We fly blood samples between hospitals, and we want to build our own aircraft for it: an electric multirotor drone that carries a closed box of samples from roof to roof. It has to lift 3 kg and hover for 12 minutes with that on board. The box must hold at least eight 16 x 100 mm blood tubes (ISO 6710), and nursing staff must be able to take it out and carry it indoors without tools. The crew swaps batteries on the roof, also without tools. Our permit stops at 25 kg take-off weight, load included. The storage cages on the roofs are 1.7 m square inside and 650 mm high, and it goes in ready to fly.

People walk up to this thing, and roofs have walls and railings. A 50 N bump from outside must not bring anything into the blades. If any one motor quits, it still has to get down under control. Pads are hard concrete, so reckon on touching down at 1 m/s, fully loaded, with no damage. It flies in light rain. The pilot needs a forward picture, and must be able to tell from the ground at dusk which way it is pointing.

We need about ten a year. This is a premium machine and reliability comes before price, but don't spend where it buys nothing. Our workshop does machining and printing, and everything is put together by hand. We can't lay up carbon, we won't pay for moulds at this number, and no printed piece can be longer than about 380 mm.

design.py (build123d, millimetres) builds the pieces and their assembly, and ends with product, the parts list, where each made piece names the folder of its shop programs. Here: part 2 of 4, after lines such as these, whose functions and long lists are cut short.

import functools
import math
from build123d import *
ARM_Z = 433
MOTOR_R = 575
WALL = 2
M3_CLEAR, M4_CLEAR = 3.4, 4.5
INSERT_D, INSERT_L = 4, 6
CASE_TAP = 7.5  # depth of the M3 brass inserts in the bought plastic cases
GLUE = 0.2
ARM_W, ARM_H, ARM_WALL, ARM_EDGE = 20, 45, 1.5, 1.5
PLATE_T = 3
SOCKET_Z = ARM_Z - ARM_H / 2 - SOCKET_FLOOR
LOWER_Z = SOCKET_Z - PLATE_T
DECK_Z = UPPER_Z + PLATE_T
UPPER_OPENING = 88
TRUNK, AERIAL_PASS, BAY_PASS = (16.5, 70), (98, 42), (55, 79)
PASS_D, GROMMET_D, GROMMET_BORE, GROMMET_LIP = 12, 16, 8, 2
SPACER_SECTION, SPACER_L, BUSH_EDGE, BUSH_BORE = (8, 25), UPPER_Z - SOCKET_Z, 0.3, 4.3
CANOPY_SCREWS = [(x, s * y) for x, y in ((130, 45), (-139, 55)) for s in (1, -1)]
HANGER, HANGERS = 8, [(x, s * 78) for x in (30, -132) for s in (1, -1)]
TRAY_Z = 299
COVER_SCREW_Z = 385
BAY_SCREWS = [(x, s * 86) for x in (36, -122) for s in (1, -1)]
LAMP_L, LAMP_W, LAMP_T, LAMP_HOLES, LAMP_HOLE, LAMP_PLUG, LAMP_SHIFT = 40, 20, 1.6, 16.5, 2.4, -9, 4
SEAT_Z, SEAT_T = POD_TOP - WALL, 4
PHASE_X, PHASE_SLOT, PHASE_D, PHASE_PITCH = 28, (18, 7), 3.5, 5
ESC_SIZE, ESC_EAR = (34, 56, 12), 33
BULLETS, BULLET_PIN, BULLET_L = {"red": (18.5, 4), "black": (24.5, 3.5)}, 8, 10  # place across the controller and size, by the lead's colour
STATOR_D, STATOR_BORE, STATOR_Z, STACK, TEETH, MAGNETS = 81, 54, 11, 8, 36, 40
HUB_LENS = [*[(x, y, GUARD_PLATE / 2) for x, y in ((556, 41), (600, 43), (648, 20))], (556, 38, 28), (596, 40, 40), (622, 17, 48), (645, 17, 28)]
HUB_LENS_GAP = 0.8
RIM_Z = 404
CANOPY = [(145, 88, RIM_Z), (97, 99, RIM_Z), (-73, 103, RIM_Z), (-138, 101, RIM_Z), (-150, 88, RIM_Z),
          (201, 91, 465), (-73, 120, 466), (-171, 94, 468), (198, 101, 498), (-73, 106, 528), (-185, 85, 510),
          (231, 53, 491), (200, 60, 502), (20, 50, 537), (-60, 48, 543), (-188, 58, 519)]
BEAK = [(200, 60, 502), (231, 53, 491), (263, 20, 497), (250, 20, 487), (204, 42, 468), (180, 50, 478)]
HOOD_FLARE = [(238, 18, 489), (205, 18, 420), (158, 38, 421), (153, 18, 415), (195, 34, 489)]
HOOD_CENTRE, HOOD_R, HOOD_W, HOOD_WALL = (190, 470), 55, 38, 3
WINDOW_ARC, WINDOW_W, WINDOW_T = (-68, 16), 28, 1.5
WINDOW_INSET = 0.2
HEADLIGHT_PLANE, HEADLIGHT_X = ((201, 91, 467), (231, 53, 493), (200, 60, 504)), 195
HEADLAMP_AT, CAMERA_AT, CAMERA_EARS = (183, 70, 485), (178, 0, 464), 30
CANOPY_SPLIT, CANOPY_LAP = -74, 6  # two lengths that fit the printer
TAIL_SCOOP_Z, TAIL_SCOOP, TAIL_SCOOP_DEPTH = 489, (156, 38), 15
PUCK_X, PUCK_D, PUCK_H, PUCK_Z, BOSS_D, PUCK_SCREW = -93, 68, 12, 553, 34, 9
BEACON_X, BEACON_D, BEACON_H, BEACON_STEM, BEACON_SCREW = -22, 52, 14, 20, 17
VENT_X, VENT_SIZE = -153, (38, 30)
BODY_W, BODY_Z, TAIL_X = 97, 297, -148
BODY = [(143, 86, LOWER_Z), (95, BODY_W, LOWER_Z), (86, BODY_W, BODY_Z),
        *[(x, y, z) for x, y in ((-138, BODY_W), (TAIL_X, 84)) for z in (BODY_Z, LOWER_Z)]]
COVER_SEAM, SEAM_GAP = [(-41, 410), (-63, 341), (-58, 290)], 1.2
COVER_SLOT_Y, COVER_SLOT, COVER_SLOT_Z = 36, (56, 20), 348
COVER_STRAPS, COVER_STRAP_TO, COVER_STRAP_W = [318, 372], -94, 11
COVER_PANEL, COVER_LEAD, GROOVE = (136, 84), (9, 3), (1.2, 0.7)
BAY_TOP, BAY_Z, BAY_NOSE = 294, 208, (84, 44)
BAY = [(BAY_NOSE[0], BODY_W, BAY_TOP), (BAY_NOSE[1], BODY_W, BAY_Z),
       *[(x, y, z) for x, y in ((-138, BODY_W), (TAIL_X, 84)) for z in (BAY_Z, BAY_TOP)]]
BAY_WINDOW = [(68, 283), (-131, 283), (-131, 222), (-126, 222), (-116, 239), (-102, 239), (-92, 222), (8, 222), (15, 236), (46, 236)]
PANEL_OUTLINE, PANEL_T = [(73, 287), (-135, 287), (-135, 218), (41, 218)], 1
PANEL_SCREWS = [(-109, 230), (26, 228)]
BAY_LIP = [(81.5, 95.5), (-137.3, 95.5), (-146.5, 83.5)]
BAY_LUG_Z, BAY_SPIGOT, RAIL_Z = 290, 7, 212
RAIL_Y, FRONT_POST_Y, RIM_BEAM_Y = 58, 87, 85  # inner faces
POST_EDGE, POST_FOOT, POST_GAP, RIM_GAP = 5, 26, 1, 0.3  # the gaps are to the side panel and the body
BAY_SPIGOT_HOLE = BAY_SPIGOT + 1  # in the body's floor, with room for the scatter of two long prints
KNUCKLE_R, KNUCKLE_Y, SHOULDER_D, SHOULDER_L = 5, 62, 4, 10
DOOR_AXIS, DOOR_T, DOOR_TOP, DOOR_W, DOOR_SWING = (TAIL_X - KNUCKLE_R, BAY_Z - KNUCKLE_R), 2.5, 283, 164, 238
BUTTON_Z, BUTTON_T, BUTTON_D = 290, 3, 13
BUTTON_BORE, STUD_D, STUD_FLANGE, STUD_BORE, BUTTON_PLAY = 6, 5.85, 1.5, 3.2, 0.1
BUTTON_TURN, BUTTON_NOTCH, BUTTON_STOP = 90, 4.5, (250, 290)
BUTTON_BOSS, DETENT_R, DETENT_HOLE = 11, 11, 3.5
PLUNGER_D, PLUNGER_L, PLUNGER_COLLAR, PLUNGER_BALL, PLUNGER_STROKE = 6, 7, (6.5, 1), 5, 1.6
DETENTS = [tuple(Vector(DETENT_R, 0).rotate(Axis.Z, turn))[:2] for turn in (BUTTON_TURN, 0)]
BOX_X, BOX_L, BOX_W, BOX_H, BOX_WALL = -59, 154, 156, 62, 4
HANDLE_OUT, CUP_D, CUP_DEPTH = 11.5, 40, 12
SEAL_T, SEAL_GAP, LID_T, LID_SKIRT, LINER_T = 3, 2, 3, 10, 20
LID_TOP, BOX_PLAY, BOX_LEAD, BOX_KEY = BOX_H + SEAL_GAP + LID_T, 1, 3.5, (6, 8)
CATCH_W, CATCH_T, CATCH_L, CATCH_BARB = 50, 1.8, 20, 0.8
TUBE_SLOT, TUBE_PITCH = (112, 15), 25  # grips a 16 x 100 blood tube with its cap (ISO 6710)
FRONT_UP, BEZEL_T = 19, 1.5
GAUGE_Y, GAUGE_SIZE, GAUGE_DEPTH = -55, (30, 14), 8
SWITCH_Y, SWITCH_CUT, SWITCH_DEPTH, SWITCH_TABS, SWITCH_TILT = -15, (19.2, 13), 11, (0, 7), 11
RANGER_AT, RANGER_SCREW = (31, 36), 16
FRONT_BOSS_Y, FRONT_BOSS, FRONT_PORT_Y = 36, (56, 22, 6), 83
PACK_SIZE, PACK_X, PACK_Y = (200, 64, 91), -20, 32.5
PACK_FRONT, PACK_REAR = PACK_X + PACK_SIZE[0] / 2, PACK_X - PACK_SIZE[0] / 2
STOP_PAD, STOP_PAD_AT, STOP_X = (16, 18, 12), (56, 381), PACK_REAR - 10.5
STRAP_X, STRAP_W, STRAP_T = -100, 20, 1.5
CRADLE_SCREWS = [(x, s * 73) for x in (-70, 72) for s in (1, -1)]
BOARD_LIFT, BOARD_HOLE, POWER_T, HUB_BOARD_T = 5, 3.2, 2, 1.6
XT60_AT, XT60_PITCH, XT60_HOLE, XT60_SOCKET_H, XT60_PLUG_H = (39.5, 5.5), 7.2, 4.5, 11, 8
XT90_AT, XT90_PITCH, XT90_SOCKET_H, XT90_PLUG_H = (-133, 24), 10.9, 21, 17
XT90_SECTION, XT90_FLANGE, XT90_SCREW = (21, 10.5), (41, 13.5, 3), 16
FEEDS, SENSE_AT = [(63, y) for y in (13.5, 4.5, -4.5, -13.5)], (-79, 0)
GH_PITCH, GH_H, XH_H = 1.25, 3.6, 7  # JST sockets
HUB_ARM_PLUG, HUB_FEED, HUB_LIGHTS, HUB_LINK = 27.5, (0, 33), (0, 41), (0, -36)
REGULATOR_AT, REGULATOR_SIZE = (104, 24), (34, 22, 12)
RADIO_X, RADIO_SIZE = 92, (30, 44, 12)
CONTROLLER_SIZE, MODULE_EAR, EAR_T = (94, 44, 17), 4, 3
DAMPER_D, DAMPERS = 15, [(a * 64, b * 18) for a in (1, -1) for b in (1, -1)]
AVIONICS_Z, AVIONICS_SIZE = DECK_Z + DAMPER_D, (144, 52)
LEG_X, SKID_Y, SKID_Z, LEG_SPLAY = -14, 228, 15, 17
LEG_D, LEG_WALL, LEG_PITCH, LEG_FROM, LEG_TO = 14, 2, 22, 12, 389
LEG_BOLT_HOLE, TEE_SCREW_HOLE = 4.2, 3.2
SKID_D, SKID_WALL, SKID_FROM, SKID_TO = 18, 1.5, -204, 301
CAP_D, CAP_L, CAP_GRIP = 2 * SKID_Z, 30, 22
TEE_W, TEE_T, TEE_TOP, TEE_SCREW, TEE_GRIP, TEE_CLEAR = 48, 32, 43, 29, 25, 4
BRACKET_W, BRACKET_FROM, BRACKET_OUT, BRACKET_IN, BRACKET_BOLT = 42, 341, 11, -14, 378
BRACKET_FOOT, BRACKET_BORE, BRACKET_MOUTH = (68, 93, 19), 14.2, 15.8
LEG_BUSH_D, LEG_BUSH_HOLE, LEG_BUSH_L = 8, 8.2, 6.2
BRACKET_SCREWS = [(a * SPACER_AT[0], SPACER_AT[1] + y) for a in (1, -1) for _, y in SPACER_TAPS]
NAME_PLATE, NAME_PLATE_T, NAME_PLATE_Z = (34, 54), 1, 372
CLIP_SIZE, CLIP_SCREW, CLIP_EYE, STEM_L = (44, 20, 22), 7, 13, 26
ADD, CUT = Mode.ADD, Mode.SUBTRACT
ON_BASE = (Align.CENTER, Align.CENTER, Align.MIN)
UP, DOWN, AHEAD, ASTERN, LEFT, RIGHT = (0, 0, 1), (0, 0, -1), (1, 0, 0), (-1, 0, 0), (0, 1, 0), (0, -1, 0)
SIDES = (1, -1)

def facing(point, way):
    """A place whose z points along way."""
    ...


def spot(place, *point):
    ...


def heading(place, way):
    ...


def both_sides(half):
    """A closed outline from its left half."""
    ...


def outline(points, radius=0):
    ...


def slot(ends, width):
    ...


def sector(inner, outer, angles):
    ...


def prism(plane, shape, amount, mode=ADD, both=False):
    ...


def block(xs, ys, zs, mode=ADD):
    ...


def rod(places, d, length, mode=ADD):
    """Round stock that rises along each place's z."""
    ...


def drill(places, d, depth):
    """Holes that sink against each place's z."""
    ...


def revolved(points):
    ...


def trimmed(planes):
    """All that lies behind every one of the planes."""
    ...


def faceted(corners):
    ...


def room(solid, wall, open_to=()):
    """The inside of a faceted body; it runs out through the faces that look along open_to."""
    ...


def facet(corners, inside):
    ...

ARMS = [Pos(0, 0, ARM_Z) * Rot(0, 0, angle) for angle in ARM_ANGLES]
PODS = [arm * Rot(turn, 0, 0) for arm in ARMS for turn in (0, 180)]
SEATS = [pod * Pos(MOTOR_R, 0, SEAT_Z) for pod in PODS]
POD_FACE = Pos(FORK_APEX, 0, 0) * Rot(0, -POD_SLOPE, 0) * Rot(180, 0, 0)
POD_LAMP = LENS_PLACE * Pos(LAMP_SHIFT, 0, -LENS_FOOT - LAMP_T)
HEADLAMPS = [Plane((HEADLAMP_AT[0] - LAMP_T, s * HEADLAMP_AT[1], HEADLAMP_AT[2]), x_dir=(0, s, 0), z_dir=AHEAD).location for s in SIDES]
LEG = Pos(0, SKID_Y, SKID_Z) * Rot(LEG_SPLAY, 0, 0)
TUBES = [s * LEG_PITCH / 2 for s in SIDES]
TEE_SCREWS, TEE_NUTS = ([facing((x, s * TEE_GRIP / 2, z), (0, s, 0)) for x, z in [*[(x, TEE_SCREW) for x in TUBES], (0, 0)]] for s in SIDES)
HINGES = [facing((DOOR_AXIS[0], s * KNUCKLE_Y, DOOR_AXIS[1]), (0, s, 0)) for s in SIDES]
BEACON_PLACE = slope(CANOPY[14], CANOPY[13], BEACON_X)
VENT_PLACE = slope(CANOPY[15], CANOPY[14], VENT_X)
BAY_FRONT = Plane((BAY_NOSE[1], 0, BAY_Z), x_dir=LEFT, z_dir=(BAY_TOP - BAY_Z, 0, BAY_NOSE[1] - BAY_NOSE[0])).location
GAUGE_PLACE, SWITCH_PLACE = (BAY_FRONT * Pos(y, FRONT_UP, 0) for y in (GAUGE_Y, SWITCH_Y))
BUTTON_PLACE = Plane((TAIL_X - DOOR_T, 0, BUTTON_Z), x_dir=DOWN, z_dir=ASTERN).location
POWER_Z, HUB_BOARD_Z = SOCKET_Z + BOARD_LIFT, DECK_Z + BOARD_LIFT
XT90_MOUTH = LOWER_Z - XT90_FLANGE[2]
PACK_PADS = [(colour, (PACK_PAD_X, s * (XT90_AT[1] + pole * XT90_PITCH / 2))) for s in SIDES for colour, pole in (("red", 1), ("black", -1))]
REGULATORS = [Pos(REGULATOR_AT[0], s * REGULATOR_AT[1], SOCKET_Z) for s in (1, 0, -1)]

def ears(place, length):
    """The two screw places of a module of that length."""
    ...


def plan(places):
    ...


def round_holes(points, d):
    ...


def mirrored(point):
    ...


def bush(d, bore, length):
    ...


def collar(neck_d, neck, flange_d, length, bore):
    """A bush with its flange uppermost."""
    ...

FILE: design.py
def make_hub_lens():
    """A frosted wedge between guard hub and pod, round the pod's lamp."""
    with BuildPart() as part:
        add(faceted(HUB_LENS))
        split(bisect_by=Plane(POD_FACE).offset(HUB_LENS_GAP), keep=Keep.TOP)
        add(room(part.part, WALL, [DOWN, ASTERN, heading(POD_FACE, DOWN)]), mode=CUT)
    return part.part


# Canopy

def hood_slab(wall):
    x, z = HOOD_CENTRE
    with BuildPart() as part:
        with BuildSketch(Plane.XZ):
            with Locations(HOOD_CENTRE):
                Circle(HOOD_R - wall)
            Polygon((x, z - HOOD_R + wall), (151, z - HOOD_R + wall), (151, z), (x, z), align=None)
            with Locations((x, 492 - wall)):
                Rectangle(200, 100, align=(Align.CENTER, Align.MIN), mode=CUT)
            with Locations((151, z)):
                Rectangle(100, 200, align=(Align.MAX, Align.CENTER), mode=CUT)
        extrude(amount=HOOD_W / 2 - wall, both=True)
    return part.part


def window_arc(inner, outer, width, inset=0.0):
    start = Plane((HOOD_CENTRE[0], 0, HOOD_CENTRE[1]), x_dir=Vector(AHEAD).rotate(Axis.Y, -WINDOW_ARC[0] - inset), z_dir=Vector(UP).rotate(Axis.Y, -WINDOW_ARC[0] - inset))
    with BuildPart() as part:
        with BuildSketch(start):
            with Locations(((inner + outer) / 2, 0)):
                Rectangle(outer - inner, width)
        revolve(axis=Axis(start.origin, RIGHT), revolution_arc=WINDOW_ARC[1] - WINDOW_ARC[0] - 2 * inset)
    return part.part


def make_camera_window():
    return window_arc(HOOD_R - WINDOW_T, HOOD_R, WINDOW_W - 2 * GLUE, WINDOW_INSET)


def headlight_corner(side):
    plane = facet([(x, side * y, z) for x, y, z in HEADLIGHT_PLANE], (300, side * 200, 600))
    return trimmed([plane, Plane((HEADLIGHT_X, 0, 0), z_dir=ASTERN)])


def tail_scoop(wall):
    rim, top = CANOPY[4], CANOPY[15]
    lean = (top[0] - rim[0]) / (top[2] - rim[2])
    face = Plane((rim[0] + lean * (TAIL_SCOOP_Z - rim[2]), 0, TAIL_SCOOP_Z), x_dir=LEFT, z_dir=(-1, 0, lean))
    with BuildPart() as part:
        for depth, less in ((-0.5, 0), (TAIL_SCOOP_DEPTH + wall, 12)):
            with BuildSketch(face.offset(-depth)):
                SlotOverall(*(size - less + 2 * wall for size in TAIL_SCOOP))
        loft(ruled=True)
    return part.part


@functools.cache
def canopy_bodies():
    outer = faceted(CANOPY)
    return outer, room(outer, WALL, [DOWN]), room(outer, WALL / 2, [DOWN])


@functools.cache
def canopy():
    outer, inside, half_wall = canopy_bodies()
    with BuildPart() as fittings:
        for x, y in CANOPY_SCREWS:
            prism(Plane.XY.offset(SOCKET_Z), outline([(x - math.copysign(5, x), y - 5), (x - math.copysign(5, x), y + 5), (x + math.copysign(30, x), y + 5), (x + math.copysign(30, x), y - 5)], 3), 11)
        rod([facing((CAMERA_AT[0], s * CAMERA_EARS, CAMERA_AT[2]), AHEAD) for s in SIDES], 8, 45)
        x, y, z = HEADLAMP_AT
        for s in SIDES:
            block((x, x + 6), (s * (y - 21), s * 110), (z - 11, z + 30))
            block((x, x + 6), (s * (y - 13.4), s * (y + 13.4)), (z - 8.5, z + 8.5), CUT)
        add(tail_scoop(WALL))
        add(half_wall, mode=Mode.INTERSECT)
    with BuildPart() as part:
        add([outer, faceted(BEAK), faceted(HOOD_FLARE), hood_slab(0)])
        rod([(PUCK_X, 0, PUCK_Z - 20)], BOSS_D, 20)
        add([inside, room(faceted(BEAK), HOOD_WALL), hood_slab(HOOD_WALL)], mode=CUT)
        add(fittings.part)
        add([tail_scoop(0), headlight_corner(1), headlight_corner(-1)], mode=CUT)
        add([window_arc(HOOD_R - WINDOW_T, HOOD_R + 0.5, WINDOW_W), window_arc(HOOD_R - 6, HOOD_R + 0.5, WINDOW_W - 3, 2)], mode=CUT)
        for arm in ARMS:
            with Locations(arm * Pos(150, 0, ARM_H / 2 + 1 - 30)):
                Box(120, ARM_W + 2, 60, mode=CUT)
        rod([(PUCK_X, 0, PUCK_Z - 25)], BOSS_D - 6, 22, CUT)
        drill([(PUCK_X, 0, PUCK_Z)], 8, 5)
        drill([(PUCK_X, s * PUCK_SCREW, PUCK_Z) for s in SIDES], M3_CLEAR, 5)
        drill([BEACON_PLACE * Pos(0, 0, 1)], BEACON_STEM + 0.6, 5)
        drill([BEACON_PLACE * Pos(0, s * BEACON_SCREW, 1) for s in SIDES], M3_CLEAR, 5)
        with Locations(VENT_PLACE):
            Box(*(size - 5 for size in VENT_SIZE), 6, mode=CUT)
        rod([(x, y, SOCKET_Z) for x, y in CANOPY_SCREWS], INSERT_D, INSERT_L + 2, CUT)
        rod([facing((CAMERA_AT[0], s * CAMERA_EARS, CAMERA_AT[2]), AHEAD) for s in SIDES], 2.4, 9, CUT)
        rod([lamp * Pos(s * LAMP_HOLES, 0, LAMP_T) for lamp in HEADLAMPS for s in SIDES], 1.8, 6, CUT)
    return part.part


def make_canopy_nose():
    outer, _, half_wall = canopy_bodies()
    with BuildPart() as lap:
        add(room(outer, WALL + GLUE, [DOWN]))
        add(half_wall.split(Plane.YZ.offset(CANOPY_SPLIT + 2), Keep.TOP))
        block((CANOPY_SPLIT - CANOPY_LAP, CANOPY_SPLIT + 8), (-130, 130), (RIM_Z + 6, 560), Mode.INTERSECT)
        add(room(outer, WALL + GLUE + 1.5, [DOWN]), mode=CUT)
    with BuildPart() as part:
        add(canopy())
        split(bisect_by=Plane.YZ.offset(CANOPY_SPLIT), keep=Keep.TOP)
        add(lap.part)
    return part.part


def make_canopy_tail():
    with BuildPart() as part:
        add(canopy())
        split(bisect_by=Plane.YZ.offset(CANOPY_SPLIT), keep=Keep.BOTTOM)
    return part.part


@functools.cache
def make_headlight_left():
    outer, inside, _ = canopy_bodies()
    with BuildPart() as part:
        add(outer)
        add(headlight_corner(1), mode=Mode.INTERSECT)
        add(inside, mode=CUT)
    return part.part


def make_headlight_right():
    with BuildPart() as part:
        add(make_headlight_left().mirror(Plane.XZ))
    return part.part


def make_roof_vent():
    with BuildPart() as part:
        with BuildSketch():
            RectangleRounded(*VENT_SIZE, 2)
        extrude(amount=1.5)
        with BuildSketch():
            Rectangle(*(size - 5 - 2 * GLUE for size in VENT_SIZE))
        extrude(amount=-WALL)
        with GridLocations(5.5, 0, 5, 1):
            Box(2, VENT_SIZE[1] - 10, 10, mode=CUT)
    return part.part


def make_vent_membrane():
    with BuildPart() as part:
        with BuildSketch():
            RectangleRounded(*(size - 6 for size in VENT_SIZE), 2)
        extrude(amount=-0.3)
    return part.part


# Body, battery cover and bay

def behind_seam(gap):
    return outline([*[(x - gap, z) for x, z in COVER_SEAM], (-200, COVER_SEAM[-1][1]), (-200, COVER_SEAM[0][1])])


def make_body():
    """Two pockets keep the canopy's front screws captive over their key holes; two rails reach into the bay and hold the box down."""
    outer = faceted(BODY)
    inner_y, keys = BODY_W - WALL, [(x, y, LOWER_Z - 0.5) for x, y in CANOPY_SCREWS[:2]]
    rail, box_front = RAIL_Z + LID_TOP + BOX_PLAY, BOX_X + BOX_L / 2
    with BuildPart() as pockets:
        rod([facing(key, DOWN) for key in keys], 10, 30)
        add(room(outer, WALL / 2, [UP]), mode=Mode.INTERSECT)
    with BuildPart() as part:
        add(outer)
        add(room(outer, WALL, [UP]), mode=CUT)
        add(pockets.part)
        drill(keys, 6.6, 7.5)
        drill(keys, 3.2, 40)
        prism(Plane.XZ, behind_seam(0), 120, CUT, both=True)
        prism(Plane.XY.offset(BODY_Z), outline(both_sides([(-50, inner_y - 0.3), (-134, inner_y - 0.3), (-143, 83)])), WALL)
        prism(Plane.XY.offset(BODY_Z), outline(both_sides([(70, 69), (-160, 69)]), 6), WALL, CUT)
        for s in SIDES:
            prism(Plane.XZ.offset(-s * (inner_y - 1.8)), outline([(-30, BODY_Z), (-50, 336), (-70, 336), (-132, 308), (-132, BODY_Z)]), 1.5, both=True)  # guides the cover
            prism(Plane.XZ.offset(-s * 70.25), outline([(-133, BODY_Z), (-133, rail + 4), (-121, rail), (box_front, rail), (box_front, BODY_Z)]), 1.25, both=True)
            block((-57, -48), (s * (inner_y - 1), s * inner_y), (BODY_Z, 330))
            block((LEG_X - BRACKET_W / 2 - 0.5, LEG_X + BRACKET_W / 2 + 0.5), (s * 90, s * 100), (380, LOWER_Z), CUT)
            block((LEG_X - 7, LEG_X + 7), (s * 90, s * 100), (336, 380), CUT)
        with BuildSketch(Plane.XY.offset(BODY_Z)):
            with Locations(*mirrored((BAY_PASS[0], BAY_PASS[1] - 8))):
                SlotCenterToCenter(16, GROMMET_D + 2, rotation=90)
        extrude(amount=WALL, mode=CUT)
        for points, d in ((HANGERS, 8.4), (BAY_SCREWS, BAY_SPIGOT_HOLE), (CRADLE_SCREWS, M4_CLEAR)):
            rod([(x, y, BODY_Z) for x, y in points], d, WALL, CUT)
    return part.part


def make_battery_cover():
    """The rib between its thumb screws carries the packs' two padded stops; its front corners lead it in."""
    outer, inner = faceted(BODY), TAIL_X + WALL / 2
    screws = [facing((TAIL_X, y, COVER_SCREW_Z), AHEAD) for _, y in HANGERS[2:]]
    reach, (pad_y, pad_z) = HANGERS[2][0] - HANGER / 2 - TAIL_X, STOP_PAD_AT
    with BuildPart() as straps:
        for z in COVER_STRAPS:
            prism(Plane.XZ, slot([(TAIL_X - 20, z), (COVER_STRAP_TO - COVER_STRAP_W / 2, z)], COVER_STRAP_W), 120, both=True)
        add(room(outer, -WALL), mode=Mode.INTERSECT)
        add(room(outer, WALL / 2), mode=CUT)
        split(bisect_by=Plane.YZ.offset(TAIL_X), keep=Keep.TOP)
        block((TAIL_X, TAIL_X + WALL), (-BODY[-1][1], BODY[-1][1]), (BODY_Z, LOWER_Z), CUT)
    with BuildPart() as part:
        add(outer)
        add(room(outer, WALL, [UP, DOWN]), mode=CUT)
        prism(Plane.XZ, behind_seam(SEAM_GAP), 120, Mode.INTERSECT, both=True)
        for (x, _), z, up in ((COVER_SEAM[0], LOWER_Z, -1), (COVER_SEAM[2], BODY_Z, 1)):
            prism(Plane.XZ, outline([(x, z), (x - COVER_LEAD[0] - 3, z), (x, z + up * (COVER_LEAD[1] + 1))]), 120, CUT, both=True)
        add(straps.part)
        with BuildSketch(Plane.YZ.offset(TAIL_X)):
            with Locations(*[(s * COVER_SLOT_Y, COVER_SLOT_Z) for s in SIDES]):
                RectangleRounded(COVER_SLOT[1], COVER_SLOT[0], 5)
        extrude(amount=WALL, mode=CUT)
        with BuildSketch(Plane.YZ.offset(TAIL_X)):
            with Locations((0, COVER_SLOT_Z)):
                RectangleRounded(*COVER_PANEL, 4)
                offset(amount=-GROOVE[0], mode=CUT)
        extrude(amount=GROOVE[1], mode=CUT)
        rib = [(-141, 46), (-137, 72), (-137, HANGERS[2][1]), (inner, HANGERS[2][1])]
        prism(Plane.XY.offset(COVER_SCREW_Z), outline(both_sides(rib)), 3, both=True)
        for s in SIDES:
            block((inner, STOP_X), (s * pad_y - STOP_PAD[0] / 2, s * pad_y + STOP_PAD[0] / 2), (pad_z - STOP_PAD[1] / 2, pad_z + STOP_PAD[1] / 2))
        rod(screws, 8, reach)
        rod(screws, M3_CLEAR, reach, CUT)
    return part.part


def rain_lip():
    """Stands behind the shadow gap; its rear corners ramp the battery cover up."""
    with BuildPart() as part:
        with BuildSketch(Plane.XY.offset(BAY_LUG_Z + 1)):
            Polygon(*both_sides(BAY_LIP), align=None)
            offset(amount=-WALL, kind=Kind.INTERSECTION, mode=CUT)
        extrude(amount=BODY_Z - RIM_GAP - BAY_LUG_Z - 1)
        for s in SIDES:
            prism(Plane.XZ.offset(-s * BODY_W), outline([(-142, BAY_TOP), (-136, BAY_TOP), (-118, BODY_Z), (-142, BODY_Z)]), 5, CUT, both=True)
    return part.part


def bay_frame():
    """Carries the box in a landing: two rails that reach the side walls, and a post in each corner that hangs them from the rim."""
    floor, jamb, front = BAY_Z + WALL, BOX_W / 2 + BOX_PLAY + 0.5, BOX_X + BOX_L / 2 + 4
    (top_x, top_z), (rear_x, _), _, (low_x, low_z) = PANEL_OUTLINE
    rail = [(TAIL_X + WALL, floor), (TAIL_X + 10, RAIL_Z), (front, RAIL_Z), (front, floor)]
    front_post = [(x + POST_GAP, z) for x, z in ((low_x, floor), (low_x, low_z), (top_x, top_z), (top_x, BAY_TOP), (BAY_NOSE[0], BAY_TOP), (BAY_NOSE[0], floor))]
    rear_post = [(TAIL_X - POST_EDGE, jamb), (rear_x - POST_GAP, jamb), (rear_x - POST_GAP, BODY_W + POST_EDGE), (TAIL_X - POST_EDGE, BODY_W + POST_EDGE)]
    with BuildPart() as part:
        for s in SIDES:
            for y, corners in ((RAIL_Y, rail), (FRONT_POST_Y, front_post)):
                prism(Plane.XZ.offset(-s * y), outline(corners), s * (y - BODY_W))
            prism(Plane.XY.offset(floor), outline([(x, s * y) for x, y in rear_post], POST_EDGE), BAY_TOP - floor)
            block((TAIL_X, rear_x + POST_FOOT), (s * jamb, s * BODY_W), (floor, low_z - POST_GAP))
        add(room(faceted(BAY), WALL / 2, [UP]), mode=Mode.INTERSECT)
    return part.part

def make_bay():
    """Its mouth is flared. The rib by its left guide enters the box's rebate, and stops a box that comes the wrong way round."""
    outer = faceted(BAY)
    floor, side, front = BAY_Z + WALL, BOX_W / 2 + BOX_PLAY, BOX_X + BOX_L / 2
    lintel, (boss_w, boss_h, boss_out) = DOOR_TOP - 2, FRONT_BOSS
    with BuildPart() as boss:
        with BuildSketch(Plane(BAY_FRONT * Pos(FRONT_BOSS_Y, FRONT_UP - 3, 0))):
            Rectangle(boss_w, boss_h)
        extrude(amount=boss_out, taper=30)
    with BuildPart() as part:
        add([outer, boss.part])
        add(room(outer, WALL, [UP]), mode=CUT)
        add(bay_frame())
        for s in SIDES:
            prism(Plane.XZ.offset(-s * BODY_W), outline(BAY_WINDOW, 2), WALL, CUT, both=True)
            drill([facing((x, s * BODY_W, z), (0, s, 0)) for x, z in PANEL_SCREWS], M3_CLEAR, WALL)
            block((BAY_SCREWS[0][0], BAY_LIP[0][0]), (s * RIM_BEAM_Y, s * BAY_LIP[0][1]), (BAY_LUG_Z, BODY_Z - RIM_GAP))  # from the front post to its screw
            block((front, front + 4), (s * 58, s * 73), (floor, RAIL_Z + 20))
            prism(Plane.XY.offset(floor), outline([(x, s * (side + y)) for x, y in ((-130, 1), (-126, 0), (front + 4, 0), (front + 4, 2), (-130, 2))]), RAIL_Z + 6 - floor)
            drill([BAY_FRONT * Pos(s * FRONT_PORT_Y, FRONT_UP - 3, 0)], 6, WALL)
            prism(Plane.XZ.offset(-s * (KNUCKLE_Y + SHOULDER_L / 2)), hinge_lug(), SHOULDER_L / 2 - 0.3, both=True)
        block((-116, front + 4), (side - BOX_KEY[0], side), (floor, RAIL_Z + 6))
        add(faceted([*[(TAIL_X, side + 2, z) for z in (floor - 1, lintel + 1.3)], *[(TAIL_X + WALL, side + 0.5, z) for z in (floor, lintel)]]), mode=CUT)
        prism(Plane.XZ.offset(-BODY_W), slot([(COVER_SEAM[2][0], z) for z in (BAY_WINDOW[0][1], BAY_TOP)], GROOVE[0]), GROOVE[1], CUT)
        prism(Plane.XZ.offset(BODY_W), slot([(COVER_SEAM[2][0], z) for z in (BAY_WINDOW[0][1], BAY_TOP)], GROOVE[0]), -GROOVE[1], CUT)
        with BuildSketch(Plane.XY.offset(BAY_LUG_Z)):  # the rim's flange and the screws' lugs
            Polygon(*both_sides(BAY_LIP), align=None)
            add(outline(both_sides([(90, 89), (-128, 89), (-136, 78)])), mode=CUT)
            with Locations(*BAY_SCREWS):
                RectangleRounded(16, 14, 3)
        extrude(amount=BAY_TOP - BAY_LUG_Z)
        rod([(x, y, BAY_TOP) for x, y in BAY_SCREWS], BAY_SPIGOT + 4, BODY_Z - BAY_TOP)
        rod([(x, y, BODY_Z) for x, y in BAY_SCREWS], BAY_SPIGOT, WALL)
        add(rain_lip())
        rod([(x, y, BAY_LUG_Z) for x, y in BAY_SCREWS], M3_CLEAR, TRAY_Z - BAY_LUG_Z, CUT)
        rod([(x, y, BAY_Z) for x, y in BAY_SCREWS], 7, RAIL_Z + 6 - BAY_Z, CUT)  # driver access and drains
        prism(Plane(BUTTON_PLACE), slot([(0, -4), DETENTS[0]], BUTTON_D), -BUTTON_BOSS)
        prism(Plane(BUTTON_PLACE), sector(BUTTON_NOTCH + 0.3, 9, BUTTON_STOP), BUTTON_T - 0.2)
        drill([BUTTON_PLACE], INSERT_D, INSERT_L + 2.5)
        drill([BUTTON_PLACE * Pos(*DETENTS[0])], PLUNGER_D, PLUNGER_L + 0.5)
        drill([BUTTON_PLACE * Pos(*DETENTS[0])], PLUNGER_COLLAR[0] + 0.5, PLUNGER_COLLAR[1])
        rod(HINGES, SHOULDER_D + 0.4, SHOULDER_L, CUT)
        for place, size in ((GAUGE_PLACE, GAUGE_SIZE), (SWITCH_PLACE, SWITCH_CUT)):
            with Locations(place):
                Box(*size, 2 * WALL + 1, mode=CUT)
        for y, d in ((7, 11), (RANGER_SCREW, M3_CLEAR)):
            rod([(RANGER_AT[0], RANGER_AT[1] + s * y, BAY_Z) for s in SIDES], d, WALL, CUT)
    return part.part


def hinge_lug():
    x, z = DOOR_AXIS
    with BuildSketch() as shape:
        with Locations(DOOR_AXIS):
            Circle(KNUCKLE_R)
        Polygon((x, z - KNUCKLE_R), (x + 6, z - KNUCKLE_R), (x + 20, BAY_Z), (x, BAY_Z), align=None)
    return shape.sketch


def make_bay_panel():
    with BuildPart() as part:
        with BuildSketch():
            add(outline(PANEL_OUTLINE, 2))
            round_holes(PANEL_SCREWS, M3_CLEAR)
        extrude(amount=PANEL_T)
    return part.part


def make_bay_door():
    """About its hinge line. It swings down and hangs free, so nothing can lever on it; its top edge leads the button on."""
    top, outside = DOOR_TOP - DOOR_AXIS[1], KNUCKLE_R - DOOR_T
    with BuildPart() as part:
        with BuildSketch(Plane.YZ.offset(KNUCKLE_R)):
            with Locations((0, top)):
                RectangleRounded(DOOR_W, top - KNUCKLE_R - 0.5, 3, align=(Align.CENTER, Align.MAX))
            Rectangle(2 * KNUCKLE_Y, 10, align=(Align.CENTER, Align.MIN))
        extrude(amount=-DOOR_T)
        prism(Plane.XZ, outline([(outside, top), (outside + 0.8, top), (outside, top - 2)]), 25, CUT, both=True)
        rod([facing((0, -KNUCKLE_Y, 0), LEFT)], 2 * KNUCKLE_R - 0.6, 2 * KNUCKLE_Y)
        block((0, outside), (-KNUCKLE_Y, KNUCKLE_Y), (0, 2 * KNUCKLE_R))
        block((-2, outside), (25, 55), (62, 65))  # finger lip
        drill([facing((0, s * KNUCKLE_Y, 0), (0, s, 0)) for s in SIDES], INSERT_D, INSERT_L + 3)
    return part.part


def make_turn_button():
    """A quarter turn between stops. The plunger's ball drops into a hole at each end, and takes 9 N at the tip to lift."""
    with BuildPart() as part:
        with BuildSketch():
            Circle(BUTTON_D / 2)
            add([slot([(0, 0), (14, 0)], 9), slot([(0, 0), DETENTS[0]], 9), sector(0, DETENT_R + 4.5, (0, BUTTON_TURN))])
            add(sector(BUTTON_NOTCH, BUTTON_D, (BUTTON_STOP[0] - BUTTON_TURN, BUTTON_STOP[1])), mode=CUT)
            Circle(BUTTON_BORE / 2, mode=CUT)
            round_holes(DETENTS, DETENT_HOLE)
        extrude(amount=BUTTON_T)
    return part.part


def make_button_stud():
    """The screw clamps it to the insert; its flange holds the button against the plunger."""
    return collar(STUD_D, BUTTON_T + BUTTON_PLAY, BUTTON_D, BUTTON_T + BUTTON_PLAY + STUD_FLANGE, STUD_BORE)


def box_rim(inset):
    """The box's outline, set back where the lid's catches lie."""
    with BuildSketch() as shape:
        RectangleRounded(BOX_L - 2 * inset, BOX_W - 2 * inset, 3)
        with Locations(*mirrored((0, BOX_W / 2))):
            RectangleRounded(CATCH_W + 2 + 2 * inset, 2 * (CATCH_T + GLUE + inset), 1, mode=CUT)
    return shape.sketch


def make_cargo_box():
    """The lid's catches snap under a ledge in each side, with room below for a fingertip; a rebate along its left foot keys it to the bay."""
    end = Plane((-BOX_L / 2, 0, BOX_H / 2), x_dir=LEFT, z_dir=ASTERN)
    front, side, ledge, (key_w, key_h) = BOX_L / 2, BOX_W / 2, BOX_H + SEAL_GAP - CATCH_L, BOX_KEY
    with BuildPart() as part:
        with BuildSketch():
            RectangleRounded(BOX_L, BOX_W, 3)
        extrude(amount=BOX_H)
        prism(Plane.XY.offset(WALL), box_rim(BOX_WALL), BOX_H, CUT)
        block((BOX_WALL - front, front - BOX_WALL), (side - key_w - WALL, side - 1), (0, key_h + WALL))
        block((-front, front), (side - key_w, side), (0, key_h), CUT)
        prism(Plane.XZ, outline([(front - BOX_LEAD, 0), (front, 0), (front, BOX_LEAD)]), side, CUT, both=True)
        for s in SIDES:
            for depth, heights in ((CATCH_T + GLUE, (ledge, BOX_H)), (CATCH_T + GLUE + 2.4, (ledge - 20, ledge))):
                block((-CATCH_W / 2 - 1, CATCH_W / 2 + 1), (s * (side - depth), s * side), heights, CUT)
        rod([end.offset(-CUP_DEPTH - WALL).location], CUP_D + 2 * WALL, CUP_DEPTH)
        drill([end.location], CUP_D, CUP_DEPTH)  # room for the fingers behind the handle
        with BuildSketch(end):
            Circle(28)
            Circle(26.5, mode=CUT)
            Rectangle(1.5, 54)
        extrude(amount=-1, mode=CUT)
        with BuildSketch(Plane.XY.offset(BOX_H / 2)):
            with Locations((-BOX_L / 2, 0)):
                RectangleRounded(2 * HANDLE_OUT, CUP_D + 12, 4)
                RectangleRounded(2 * HANDLE_OUT - 10, CUP_D + 2, 2, mode=CUT)
            Rectangle(BOX_L - 3, 60, mode=CUT)
        extrude(amount=4, both=True)
    return part.part


def make_box_seal():
    """Self-adhesive closed-cell foam, at its free thickness."""
    with BuildPart() as part:
        with BuildSketch():
            add(box_rim(0))
            add(box_rim(BOX_WALL), mode=CUT)
        extrude(amount=SEAL_T)
    return part.part


def make_box_lid():
    """Its skirt centres it, and keeps its edges straight against the seal. Two catches hold it down; each lets go at a pull of about 12 N."""
    front, side, inner = BOX_L / 2, BOX_W / 2, BOX_W / 2 - CATCH_T
    barb = inner - GLUE - CATCH_BARB
    catch = [(side, 0), (side, -CATCH_L - 6), (side - 1, -CATCH_L - 6), (barb, -CATCH_L - 1), (barb, -CATCH_L), (inner, -CATCH_L), (inner, 0)]
    with BuildPart() as part:
        with BuildSketch():
            RectangleRounded(BOX_L, BOX_W, 3)
        extrude(amount=LID_T)
        prism(Plane.XZ, outline([(front - 2 * BOX_LEAD, LID_T), (front, LID_T), (front, 1)]), side, CUT, both=True)
        with BuildSketch():
            add(box_rim(BOX_WALL + 0.4))
            add(box_rim(BOX_WALL + 0.4 + WALL), mode=CUT)
        extrude(amount=-LID_SKIRT)
        with BuildSketch():
            Rectangle(WALL, BOX_W - 2 * (BOX_WALL + CATCH_T + WALL))
            Rectangle(BOX_L - 2 * BOX_WALL - WALL, WALL)
        extrude(amount=-7)
        for s in SIDES:
            prism(Plane.YZ, outline([(s * y, z) for y, z in catch]), CATCH_W / 2, both=True)
    return part.part


def make_box_liner():
    """Holds five sample tubes lying down. Two lie on each other, and lift out for bags or a cool pack."""
    with BuildPart() as part:
        with BuildSketch():
            RectangleRounded(BOX_L - 2 * BOX_WALL, BOX_W - 2 * (BOX_KEY[0] + WALL), 3)
            with Locations((-BOX_L / 2, 0)):
                Rectangle(2 * (CUP_DEPTH + WALL), CUP_D + 2 * WALL, mode=CUT)
            with Locations((5, 0)), GridLocations(TUBE_PITCH, 0, 5, 1):
                RectangleRounded(*TUBE_SLOT[::-1], 3, mode=CUT)
        extrude(amount=LINER_T)
    return part.part


# Landing gear

def leg_point(y, z):
    point = spot(LEG, 0, y, z)
    return point.Y, point.Z


def leg_y(y, height):
    """How far out a line of the leg's frame is at that height."""
    y0, z0 = leg_point(y, 0)
    return y0 - (height - z0) * math.tan(math.radians(LEG_SPLAY))


def bracket_outline():
    inner, outer, depth = BRACKET_FOOT
    step, under = LOWER_Z - 5, LOWER_Z - depth
    with BuildSketch() as shape:
        Polygon((inner, LOWER_Z), (inner, under), (leg_y(BRACKET_IN, under), under), leg_point(BRACKET_IN, BRACKET_FROM), leg_point(BRACKET_OUT, BRACKET_FROM),
                (leg_y(BRACKET_OUT, step), step), (outer + 5, step), (outer, LOWER_Z), align=None)
        fillet([v for v in shape.vertices() if outer < v.X < outer + 8], 6.5)
    return shape.sketch


def make_leg_bracket():
    with BuildPart() as part:
        prism(Plane.YZ, bracket_outline(), BRACKET_W / 2, both=True)
        rod([LEG * Pos(x, 0, BRACKET_FROM) for x in TUBES], BRACKET_BORE, LEG_TO - BRACKET_FROM, CUT)
        with Locations(*[LEG * facing((x, 0, BRACKET_FROM), DOWN) for x in TUBES]):
            CounterSinkHole(BRACKET_BORE / 2, BRACKET_MOUTH / 2, 5, 90)
        bolts = [LEG * facing((x, BRACKET_OUT, BRACKET_BOLT), LEFT) for x in TUBES]
        drill(bolts, LEG_BUSH_HOLE, BRACKET_OUT)
        drill(bolts, 4, BRACKET_OUT - BRACKET_IN)
        drill([(x, y, LOWER_Z) for x, y in BRACKET_SCREWS], M4_CLEAR, BRACKET_FOOT[2])
    return part.part


def make_leg_bush():
    """The leg bolt drives it against the tube's top end, where the tube hardly bends, and the tube against the far side of its bore."""
    return bush(LEG_BUSH_D, BUSH_BORE, LEG_BUSH_L)


def make_leg_fairing():
    top, bottom, half, face = LOWER_Z - 1, 338, BRACKET_W / 2 + WALL + 0.6, BRACKET_OUT + WALL
    corners = [(26, BODY_W, top), (44, BODY_W, bottom), (half, leg_y(face, top), top), (half, leg_y(face, bottom), bottom)]
    with BuildPart() as part:
        ConvexPolyhedron([(s * x, y, z) for x, y, z in corners for s in SIDES])
        add(room(part.part, WALL, [DOWN, RIGHT]), mode=CUT)
        drill([LEG * facing((x, face, BRACKET_BOLT), LEFT) for x in TUBES], LEG_BUSH_D + 0.5, WALL)
    return part.part


def make_name_plate():
    with BuildPart() as part:
        with BuildSketch():
            RectangleRounded(*NAME_PLATE, 2)
            round_holes([(x, BRACKET_BOLT - NAME_PLATE_Z) for x in TUBES], M4_CLEAR)
        extrude(amount=NAME_PLATE_T)
    return part.part


def make_leg_tube():
    with BuildPart() as part:
        rod([(0, 0, LEG_FROM)], LEG_D, LEG_TO - LEG_FROM)
        rod([(0, 0, LEG_FROM)], LEG_D - 2 * LEG_WALL, LEG_TO - LEG_FROM, CUT)
        drill([facing((0, LEG_D / 2, BRACKET_BOLT), LEFT)], LEG_BOLT_HOLE, LEG_D)
        drill([facing((0, LEG_D / 2, TEE_SCREW), LEFT)], TEE_SCREW_HOLE, LEG_D)
    return part.part


def make_skid():
    with BuildPart() as part:
        rod([facing((SKID_FROM, 0, 0), AHEAD)], SKID_D, SKID_TO - SKID_FROM)
        rod([facing((SKID_FROM, 0, 0), AHEAD)], SKID_D - 2 * SKID_WALL, SKID_TO - SKID_FROM, CUT)
        drill([facing((0, SKID_D / 2, 0), LEFT)], TEE_SCREW_HOLE, SKID_D)
    return part.part


def make_tee_joint():
    """Its sole is level and clear of the ground, so the skid and its rubber caps spring before it touches."""
    with BuildPart() as part:
        prism(Plane.YZ, outline([(s * y, z) for s in SIDES for y, z in [(4, -13), (TEE_T / 2, -4), (TEE_T / 2, TEE_TOP)][::s]]), TEE_W / 2, both=True)
        chamfer(part.edges().filter_by(Axis.Z), 2.5)
        split(bisect_by=Plane(LEG.inverse() * Pos(0, 0, TEE_CLEAR)), keep=Keep.TOP)
        rod([facing((-TEE_W / 2, 0, 0), AHEAD)], SKID_D + 2 * GLUE, TEE_W, CUT)
        rod([(x, 0, LEG_FROM) for x in TUBES], LEG_D + 2 * GLUE, TEE_TOP, CUT)
        rod(TEE_SCREWS, 6.2, 4, CUT)
        drill(TEE_SCREWS, M3_CLEAR, TEE_T)
        with BuildSketch(*[Plane(place) for place in TEE_NUTS]):
            RegularPolygon(2.9, 6, major_radius=False)
        extrude(amount=5, mode=CUT)
    return part.part


def make_leg_clip():
    """Takes an aerial's stem or a box's two screws; leads are pushed into its two eyes."""
    _, depth, height = CLIP_SIZE
    with BuildPart() as part:
        with BuildSketch():
            RectangleRounded(*CLIP_SIZE[:2], 4)
            round_holes([(x, 0) for x in TUBES], LEG_D + 2 * GLUE)
        extrude(amount=height / 2, both=True)
        with BuildSketch(Plane.XY.offset(-height / 2)):
            with Locations(*[(x, -CLIP_EYE) for x in TUBES]):
                Circle(3)
                Rectangle(6, CLIP_EYE - depth / 2 + 1, align=(Align.CENTER, Align.MIN))
                Circle(1.2, mode=CUT)
                Rectangle(1.5, 4, align=(Align.CENTER, Align.MAX), mode=CUT)
        extrude(amount=5)
        drill([facing((0, depth / 2, 0), LEFT)], M4_CLEAR, depth)
        drill([facing((0, depth / 2, s * CLIP_SCREW), LEFT) for s in SIDES], M3_CLEAR, depth)
    return part.part


def make_skid_cap():
    r, bore = CAP_D / 2, SKID_D / 2 - 0.25
    with BuildPart() as part:
        with BuildSketch(Plane.XZ):
            Polygon((bore, -CAP_GRIP), (r - 2.5, -CAP_GRIP), (r, 5 - CAP_GRIP), (r, CAP_L - CAP_GRIP), (0, CAP_L - CAP_GRIP), (0, 0), (bore, 0), align=None)
            fillet(vertices().group_by(Axis.Y)[-1].sort_by(Axis.X)[-1], 7)
            with Locations(*[(r, z) for z in (-13, -7, -1)]):
                Circle(0.9, mode=CUT)
        revolve(axis=Axis.Z)
    return part.part


# Bought units

def module(length, width, height):
    """A cased unit with an ear at each end."""
    with BuildPart() as part:
        with BuildSketch():
            RectangleRounded(length, width, 2)
        extrude(amount=height)
        chamfer(part.faces().sort_by(Axis.Z)[-1].edges(), 1)
        with BuildSketch():
            SlotCenterToCenter(length + 2 * MODULE_EAR, 8)
            round_holes(plan(ears(Location(), length)), 3.2)
        extrude(amount=EAR_T)
    return part.part


def make_regulator():
    return module(*REGULATOR_SIZE)


def make_radio():
    width, length, height = RADIO_SIZE
    with BuildPart() as part:
        add(module(length, width, height))
        with Locations((0, 0, height)), GridLocations(0, 4, 1, 5):
            Box(length - 10, 2, 4, mode=CUT)
    return part.part


def make_flight_controller():
    with BuildPart() as part:
        add(module(*CONTROLLER_SIZE))
        with BuildSketch(Plane.XY.offset(CONTROLLER_SIZE[2])):
            RectangleRounded(38, 38, 4)
        extrude(amount=14)
        with Locations((0, 0, CONTROLLER_SIZE[2])), GridLocations(64, 12, 2, 3):
            Box(14, 5, 6, mode=CUT)
    return part.part


def make_damper():
    with BuildPart() as part:
        Cylinder(DAMPER_D / 2, DAMPER_D, align=ON_BASE)
        drill([facing((0, 0, DAMPER_D), UP), facing((0, 0, 0), DOWN)], 3, 4.5)
    return part.part


def make_grommet():
    with BuildPart() as part:
        rod([(0, 0, -GROMMET_LIP), (0, 0, PLATE_T)], GROMMET_D, GROMMET_LIP)
        fillet(part.edges(), 0.8)
        rod([(0, 0, 0)], PASS_D, PLATE_T)
        Hole(GROMMET_BORE / 2)
    return part.part


def make_battery():
    with BuildPart() as part:
        Box(*PACK_SIZE, align=ON_BASE)
        fillet(part.edges(), 2)
    return part.part


def make_battery_strap():
    width, height = 2 * PACK_Y + PACK_SIZE[1], PACK_SIZE[2] + PLATE_T
    with BuildPart() as part:
        with BuildSketch(Plane.YZ):
            with Locations((0, height / 2)):
                RectangleRounded(width + 2 * STRAP_T, height + 2 * STRAP_T, 2)
                Rectangle(width, height, mode=CUT)
        extrude(amount=STRAP_W / 2, both=True)
    return part.part


def keyed(length, width):
    """The section of an XT connector: the square end, at +x, is plus, and the bevelled end minus."""
    return outline(both_sides([(length / 2, width / 2), (width / 3 - length / 2, width / 2), (-length / 2, width / 6)]))


def xt_socket(length, width, height, depth, pitch, pin):
    with BuildPart() as part:
        prism(Plane.XY, keyed(length, width), height)
        rod([facing((s * pitch / 2, 0, 0), DOWN) for s in SIDES], pin, POWER_T + 1)
        prism(Plane.XY.offset(height), keyed(length - 2, width - 2), -depth, CUT)
    return part.part


def xt_plug(length, width, height, depth):
    with BuildPart() as part:
        prism(Plane.XY, keyed(length, width), height)
        prism(Plane.XY, keyed(length - 1.96, width - 1.96), -depth)
    return part.part


def make_xt60_socket():
    return xt_socket(15.6, 8.2, XT60_SOCKET_H, 7, XT60_PITCH, XT60_HOLE - 0.3)


def make_xt60_plug():
    return xt_plug(15.6, 8.2, XT60_PLUG_H, 7)


def make_xt90_socket():
    """The panel form: its flange is screwed under the lower plate, above the packs' way out."""
    with BuildPart() as part:
        add(xt_socket(*XT90_SECTION, XT90_SOCKET_H, 12, XT90_PITCH, 6))
        with BuildSketch(Plane.XY.offset(XT90_SOCKET_H)):
            RectangleRounded(*XT90_FLANGE[:2], 3)
            add(keyed(*XT90_SECTION), mode=CUT)
            round_holes([(s * XT90_SCREW, 0) for s in SIDES], 3.2)
        extrude(amount=-XT90_FLANGE[2])
    return part.part


def make_xt90_plug():
    return xt_plug(*XT90_SECTION, XT90_PLUG_H, 12)


def make_gnss_puck():
    r = PUCK_D / 2
    with BuildPart() as part:
        add(revolved([(0, 0), (r - 8, 0), (r, 3.5), (r, PUCK_H - 4), (r - 3, PUCK_H - 1.5), (r - 14, PUCK_H), (0, PUCK_H)]))
        rod(mirrored((0, PUCK_SCREW)), 3, CASE_TAP, CUT)
    return part.part


def make_beacon():
    with BuildPart() as part:
        Cylinder(BEACON_D / 2, BEACON_H, align=ON_BASE)
        fillet(part.faces().sort_by(Axis.Z)[-1].edges(), BEACON_H - 3)
        rod([(0, 0, -6)], BEACON_STEM, 6)
        rod(mirrored((0, BEACON_SCREW)), 3, CASE_TAP, CUT)
    return part.part


def make_camera():
    """Looks along z from its bracket."""
    with BuildPart() as part:
        with BuildSketch():
            SlotCenterToCenter(2 * CAMERA_EARS, 10)
            round_holes([(s * CAMERA_EARS, 0) for s in SIDES], 3.1)
        extrude(amount=-WALL)
        Box(22, 22, 28, align=ON_BASE)
        rod([(0, 0, 28)], 14, 18)
        rod([(0, 0, 46)], 18, 8)
    return part.part


def make_rangefinder():
    with BuildPart() as part:
        with BuildSketch():
            RectangleRounded(18, 40, 3)
        extrude(amount=13)
        rod(mirrored((0, 7)), 10, 1.5, CUT)
        rod(mirrored((0, RANGER_SCREW)), 3, CASE_TAP, CUT)
    return part.part


def panel_case(rim, cut, depth):
    """A bezel on z = 0, and a body with a snap wedge at each end."""
    end = cut[0] / 2 - 0.2
    with BuildPart() as part:
        with BuildSketch():
            RectangleRounded(*rim, 1)
        extrude(amount=BEZEL_T)
        chamfer(part.faces().sort_by(Axis.Z)[-1].edges(), 0.5)
        with BuildSketch():
            Rectangle(cut[0] - 0.3, cut[1] - 0.3)
        extrude(amount=-depth)
        for s in SIDES:
            prism(Plane.XZ, outline([(s * end, -WALL), (s * (end + 0.75), -WALL - 0.1), (s * end, -7)]), cut[1] / 5, both=True)
    return part.part


def make_charge_gauge():
    with BuildPart() as part:
        add(panel_case([size + 3 for size in GAUGE_SIZE], GAUGE_SIZE, GAUGE_DEPTH))
        with Locations((0, 0, BEZEL_T)), GridLocations(5.5, 0, 4, 1):
            Box(3.5, 9, 0.8, mode=CUT)
    return part.part


def make_switch_housing():
    with BuildPart() as part:
        add(panel_case((21, 15), SWITCH_CUT, SWITCH_DEPTH))
        with Locations((0, 0, -5)):
            Box(SWITCH_CUT[0] - 2.3, SWITCH_CUT[1] - 1.7, 10, align=ON_BASE, mode=CUT)
        with Locations(facing((0, 0, BEZEL_T / 2), LEFT)):
            Cylinder(0.65, SWITCH_CUT[1] - 0.8, mode=CUT)
        for x in SWITCH_TABS:
            block((x - 0.4, x + 0.4), (-2.4, 2.4), (-SWITCH_DEPTH - 6, -SWITCH_DEPTH))
    return part.part


def make_switch_rocker():
    """Level, about its pivot."""
    r = SWITCH_CUT[0] / 2 - 1.3
    rise = 1 + r * math.tan(math.radians(SWITCH_TILT))
    with BuildPart() as part:
        with BuildSketch(Plane.XZ):
            Circle(r)
            Polygon((0, 1), (-r, rise), (-r, -2), (r, -2), (r, rise), align=None, mode=Mode.INTERSECT)
        extrude(amount=SWITCH_CUT[1] / 2 - 1, both=True)
        with Locations(facing((0, 0, 0), LEFT)):
            Cylinder(0.6, SWITCH_CUT[1] - 0.9)
    return part.part


def leg_box(x_range, z_range, depth):
    with BuildPart() as part:
        block(x_range, (0, depth), z_range)
        chamfer(part.edges(), 1.5)
        rod([facing((0, 0, s * CLIP_SCREW), LEFT) for s in SIDES], 3, CASE_TAP, CUT)
    return part.part


def make_tracker():
    with BuildPart() as part:
        add(leg_box((-52, 22), (-24, 22), 18))
        block((14, 36), (0, 16), (-52, -22))
        rod([facing((-12, 18, -12), LEFT)], 16, 1.5)
    return part.part


def make_receiver():
    return leg_box((-20, 20), (-27, 27), 18)


def aerial_stem():
    rod([facing((0, -STEM_L, 0), LEFT)], 4, STEM_L)


def make_twin_whip():
    with BuildPart() as part:
        aerial_stem()
        block((-16, 16), (0, 11), (-6, 6))
        for x, fan in ((-9, 4), (9, 13)):
            with Locations(Pos(x, 5.5, 0) * Rot(180 + 14, 0, 0) * Rot(0, fan, 0)):
                add(revolved([(0, 0), (4.5, 0), (4.5, 40), (2.8, 165), (1.5, 168), (0, 168)]))
    return part.part


def make_video_aerial():
    with BuildPart() as part:
        aerial_stem()
        block((-4.5, 4.5), (0, 11), (-4.5, 4.5))
        with Locations(Pos(0, 6, 0) * Rot(180 + 20, 0, 0)):
            add(revolved([(0, 0), (4, 0), (4, 14), (2.2, 16), (2.2, 54), (4, 60), (16, 62), (16, 76), (0, 77)]))
    return part.part


def make_whip_aerial():
    return revolved([(0, 0), (10, 0), (10, -2), (5, -9), (3, -18), (2.6, -36), (1, -38), (1, -82), (1.8, -83), (1.8, -88), (0, -88)])


def make_elbow_aerial():
    with BuildPart() as part:
        block((-9, 9), (-8, 8), (-4, 0))
        block((-1.5, 1.5), (-7, 7), (-22, -4))
        rod([facing((-6, 0, -15), AHEAD)], 7, 38)
        rod([(33, 0, -62)], 5, 50)
    return part.part


def make_board_spacer():
    with BuildPart() as part:
        Cylinder(3, BOARD_LIFT, align=ON_BASE)
        Hole(1.6)
    return part.part


# Standard parts

def screw(d, length, head, key=0.0):
    """head: the head's outline as (radius, z), from the shank outward and up."""
    with BuildPart() as part:
        add(revolved([(0, -length), (0.38 * d, -length), (d / 2, 0.12 * d - length), *head, (0, head[-1][1])]))
        with BuildSketch(Plane.XY.offset(head[-1][1])):
            RegularPolygon(key / 2, 6, major_radius=False)
        extrude(amount=-0.35 * d, mode=CUT)
    return part.part


def make_cap_screw(d, length):
    r = {3: 2.75, 4: 3.5}[d]
    return screw(d, length, [(d / 2, 0), (r, 0), (r, 0.9 * d), (r - 0.1 * d, d)], {3: 2.5, 4: 3}[d])


def make_button_screw(d, length):
    r = 0.95 * d
    return screw(d, length, [(d / 2, 0), (r, 0), (r, 0.08 * d), (0.8 * r, 0.33 * d), (0.45 * r, 0.55 * d)], {3: 2, 4: 2.5}[d])


def make_countersunk_screw(d, length):
    return screw(d, length, [(d / 2, -0.62 * d), (1.12 * d, 0)], {3: 2, 4: 2.5}[d])


def make_tapping_screw(d, length):
    r = 0.95 * d
    return screw(d, length, [(d / 2, 0), (r, 0), (r, 0.48 * d), (0.66 * r, 0.83 * d)], 0.6 * d)


def make_lock_nut(d):
    flats = {3: 5.5, 4: 7}[d]
    with BuildPart() as part:
        with BuildSketch():
            RegularPolygon(flats / 2, 6, major_radius=False)
        extrude(amount=0.8 * d)
        Cylinder(0.47 * flats, d + 1, align=ON_BASE)
        Hole(d / 2)
    return part.part


def make_insert():
    with BuildPart() as part:
        rod([(0, 0, -INSERT_L)], INSERT_D, INSERT_L)
        Hole(1.5)
    return part.part


def make_thumb_screw(d, length):
    with BuildPart() as part:
        add(revolved([(0, -length), (0.4 * d, -length), (d / 2, 0.1 * d - length), (d / 2, 0), (2 * d - 0.3, 0), (2 * d, 0.3), (2 * d, 2.2), (2 * d - 0.3, 2.5), (0, 2.5)]))
        with PolarLocations(2 * d, 34):
            Box(0.6, 0.6, 6, rotation=(0, 0, 45), mode=CUT)
    return part.part


def make_plunger():
    """Its collar's face lies on z = 0, and is rolled in to keep the ball."""
    r, bore, rim, neck = PLUNGER_D / 2, PLUNGER_BALL / 2 + 0.05, PLUNGER_COLLAR[0] / 2, -PLUNGER_COLLAR[1]
    return revolved([(0, -PLUNGER_L), (r - 0.4, -PLUNGER_L), (r, 0.4 - PLUNGER_L), (r, neck), (rim, neck), (rim, 0),
                     (bore - 0.15, 0), (bore - 0.15, -0.18), (bore, -0.18), (bore, 0.5 - PLUNGER_L), (0, 0.5 - PLUNGER_L)])


def make_plunger_ball():
    """Its tip lies on z = 0."""
    with BuildPart() as part:
        with Locations((0, 0, -PLUNGER_BALL / 2)):
            Sphere(PLUNGER_BALL / 2)
    return part.part


def make_shoulder_screw():
    """Its shoulder seats on z = 0."""
    with BuildPart() as part:
        add(screw(SHOULDER_D, SHOULDER_L, [(SHOULDER_D / 2, 0), (3.5, 0), (3.5, 2.7), (3.2, 3)], 2).moved(Pos(0, 0, SHOULDER_L)))
        add(revolved([(0, 0), (1.1, 0), (1.1, -1.5), (1.5, -1.5), (1.5, -6.7), (1.2, -7), (0, -7)]))
        rod([(0, 0, 0)], SHOULDER_D, 1)
    return part.part


# Leads

def lead(d, colour, points, place=Location()):
    """A lead along straight runs, bent round each corner."""
    points = [spot(place, *p) for p in points]
    runs = [(b - a).normalized() for a, b in zip(points, points[1:])]
    through = [(points[0], runs[0])]
    for corner, before, after in zip(points[1:], runs, runs[1:]):
        reach = max(3.05 * d * math.tan(math.radians(before.get_angle(after)) / 2), d)
        for point, way in ((corner - before * reach, before), (corner + after * reach, after)):
            if (point - through[-1][0]).dot(through[-1][1]) > 0.5:
                through.append((point, way))
    if (points[-1] - through[-1][0]).dot(runs[-1]) < 0.5:
        through.pop()
    through.append((points[-1], runs[-1]))
    return {"d": d, "finish": f"{colour} rubber", "through": [["frame", [round(v, 2) for v in p], [round(v, 3) for v in way]] for p, way in through]}


def twin(points, place=Location(), ends=((), ())):
    """Both cores of a thin lead, side by side, and from there each to its own end."""
    return [lead(1.1, colour, [*points_of(place * Pos(0.4 * s, 0.5 * s, 0.4 * s), *points), *end]) for colour, s, end in zip(("red", "black"), SIDES, ends)]


def points_of(place, *points):
    return [tuple(spot(place, *p)) for p in points]


def plug_way(k):
    """Where the kth twin lead leaves an eight-way plug, from the plug's middle."""
    return (1.5 - k) * 2 * GH_PITCH

def arm_leads(n):
    """Power pair, signal lead, lamp lead and phases of each of an arm's two drives."""
    leads, arm, pods = [], ARMS[n], PODS[2 * n:2 * n + 2]
    esc_under, bullet_end = SEAT_Z - SEAT_T - ESC_SIZE[2], MOTOR_R - ESC_SIZE[0] / 2 - BULLET_L
    xt60_top, esc_z = POWER_Z + POWER_T + XT60_SOCKET_H + XT60_PLUG_H - ARM_Z, esc_under + ESC_SIZE[2] / 2
    for up, pod in zip(SIDES, pods):
        y = up * XT60_AT[1]
        for colour, pin, root_z in (("red", -1, 17.5), ("black", 1, 12.5)):
            x, duct, out = XT60_AT[0] + pin * XT60_PITCH / 2, 12.5 - 2.5 * pin * up, BULLETS[colour][0]
            leads.append(lead(3.5, colour, [*points_of(arm, (x, y, xt60_top), (x, y, root_z), (110, y, root_z), (200, y, up * duct)),
                                            *points_of(pod, (260, 3.8, duct), (470, 3.8, duct), (503, 3.8, duct + 21), (521, out, duct + 33), (538, out, esc_z), (bullet_end, out, esc_z))]))
    to_controller = [(528, 14, 46), (MOTOR_R - 8, 15, 46), (MOTOR_R - 8, 15, esc_under)]
    to_lamp = [(526, 13, 40), (556, 12, 42), *points_of(POD_LAMP, (LAMP_PLUG, 0, -GH_H - 8), (LAMP_PLUG, 0, -GH_H))]
    plug_z, drop = HUB_BOARD_Z + HUB_BOARD_T + 2 - ARM_Z, UPPER_OPENING / 2 - 3.5
    for k, (pod, duct, tail) in enumerate(((pods[0], 15, to_controller), (pods[0], 10, to_lamp), (pods[1], 10, to_lamp), (pods[1], 15, to_controller))):
        y, root_z = plug_way(k), 18 - 3.5 * k
        way = [*points_of(arm, (HUB_ARM_PLUG + 3, y, plug_z), (drop, 0.6 * y, plug_z), (drop, 0.6 * y, root_z), (270, 0, root_z)),
               *points_of(pod, (380, -2, duct), (470, -2, duct), (507, -2, duct + 24), *tail)]
        leads += twin(way) if tail is to_lamp else [lead(2, "white", way)]
    for seat in SEATS[2 * n:2 * n + 2]:
        for colour, y in (("red", -PHASE_PITCH), ("black", 0), ("blue", PHASE_PITCH)):
            leads.append(lead(PHASE_D, colour, [(PHASE_X, y, STATOR_Z - 2), (PHASE_X, y, -14), (ESC_SIZE[0] / 2, y, -14)], seat))
    return leads


def battery_leads():
    """From each pack, with slack to draw its plug; and from each socket over to the power board."""
    leads, x, cups = [], XT90_AT[0], XT90_MOUTH + XT90_SOCKET_H + POWER_T + 1
    for colour, (pad_x, y) in PACK_PADS:
        out, crown = y + math.copysign(30, y), cups + 20
        leads += [lead(5.5, colour, [(PACK_REAR, out, 312), (x - 4, out, 312), (x, y, 330), (x, y, XT90_MOUTH - XT90_PLUG_H)]),
                  lead(6.5, colour, [(x, y, cups), (x, y, crown), (pad_x, y, crown), (pad_x, y, POWER_Z + POWER_T)])]
    return leads


PORT_X, PORT_Y, PORT_Z = CONTROLLER_SIZE[0] / 2, CONTROLLER_SIZE[1] / 2, AVIONICS_Z + PLATE_T + 8
FEED_TOP = POWER_Z + POWER_T + XH_H
HUB_TOP, RADIO_TOP = HUB_BOARD_Z + HUB_BOARD_T + GH_H, DECK_Z + RADIO_SIZE[2]


def supply_leads():
    """Power board to the three regulators, and on to the hub board and both inputs of the flight controller; and the power board's readings."""
    x, top = REGULATOR_AT[0], SOCKET_Z + REGULATOR_SIZE[2]
    leads = [lead(2.5, "red", [(*feed, FEED_TOP), (*feed, 432), (x - 12, y, 432), (x - 12, y, top)]) for feed, (_, y) in zip(FEEDS, plan(REGULATORS))]
    lamps = lane(AERIAL_PASS, 1, 3)
    leads.append(lead(2.5, "yellow", [(x + 10, REGULATOR_AT[1], top), (x + 10, REGULATOR_AT[1], 428), (*lamps, 442), (*lamps, 490), (*HUB_FEED, 490), (*HUB_FEED, HUB_BOARD_Z + HUB_BOARD_T + XH_H)]))
    for k, (_, y), port_y, low in zip((4, 2), plan(REGULATORS[1:]), (-6, -18), (446, 440)):
        way = lane(AERIAL_PASS, -1, k)
        leads.append(lead(2.5, "red", [(x + 10, y, top), (x + 10, y, 428), (*way, low), (*way, PORT_Z - 4), (70, port_y, PORT_Z), (PORT_X, port_y, PORT_Z)]))
    way = lane(TRUNK, 1, 5)
    return [*leads, lead(2, "grey", [(*SENSE_AT, POWER_Z + POWER_T + GH_H), (*SENSE_AT, 442), (0, 0, 442), (0, 45, 442), (*way, 442), (*way, PORT_Z), *from_port(1, 34)[::-1]])]
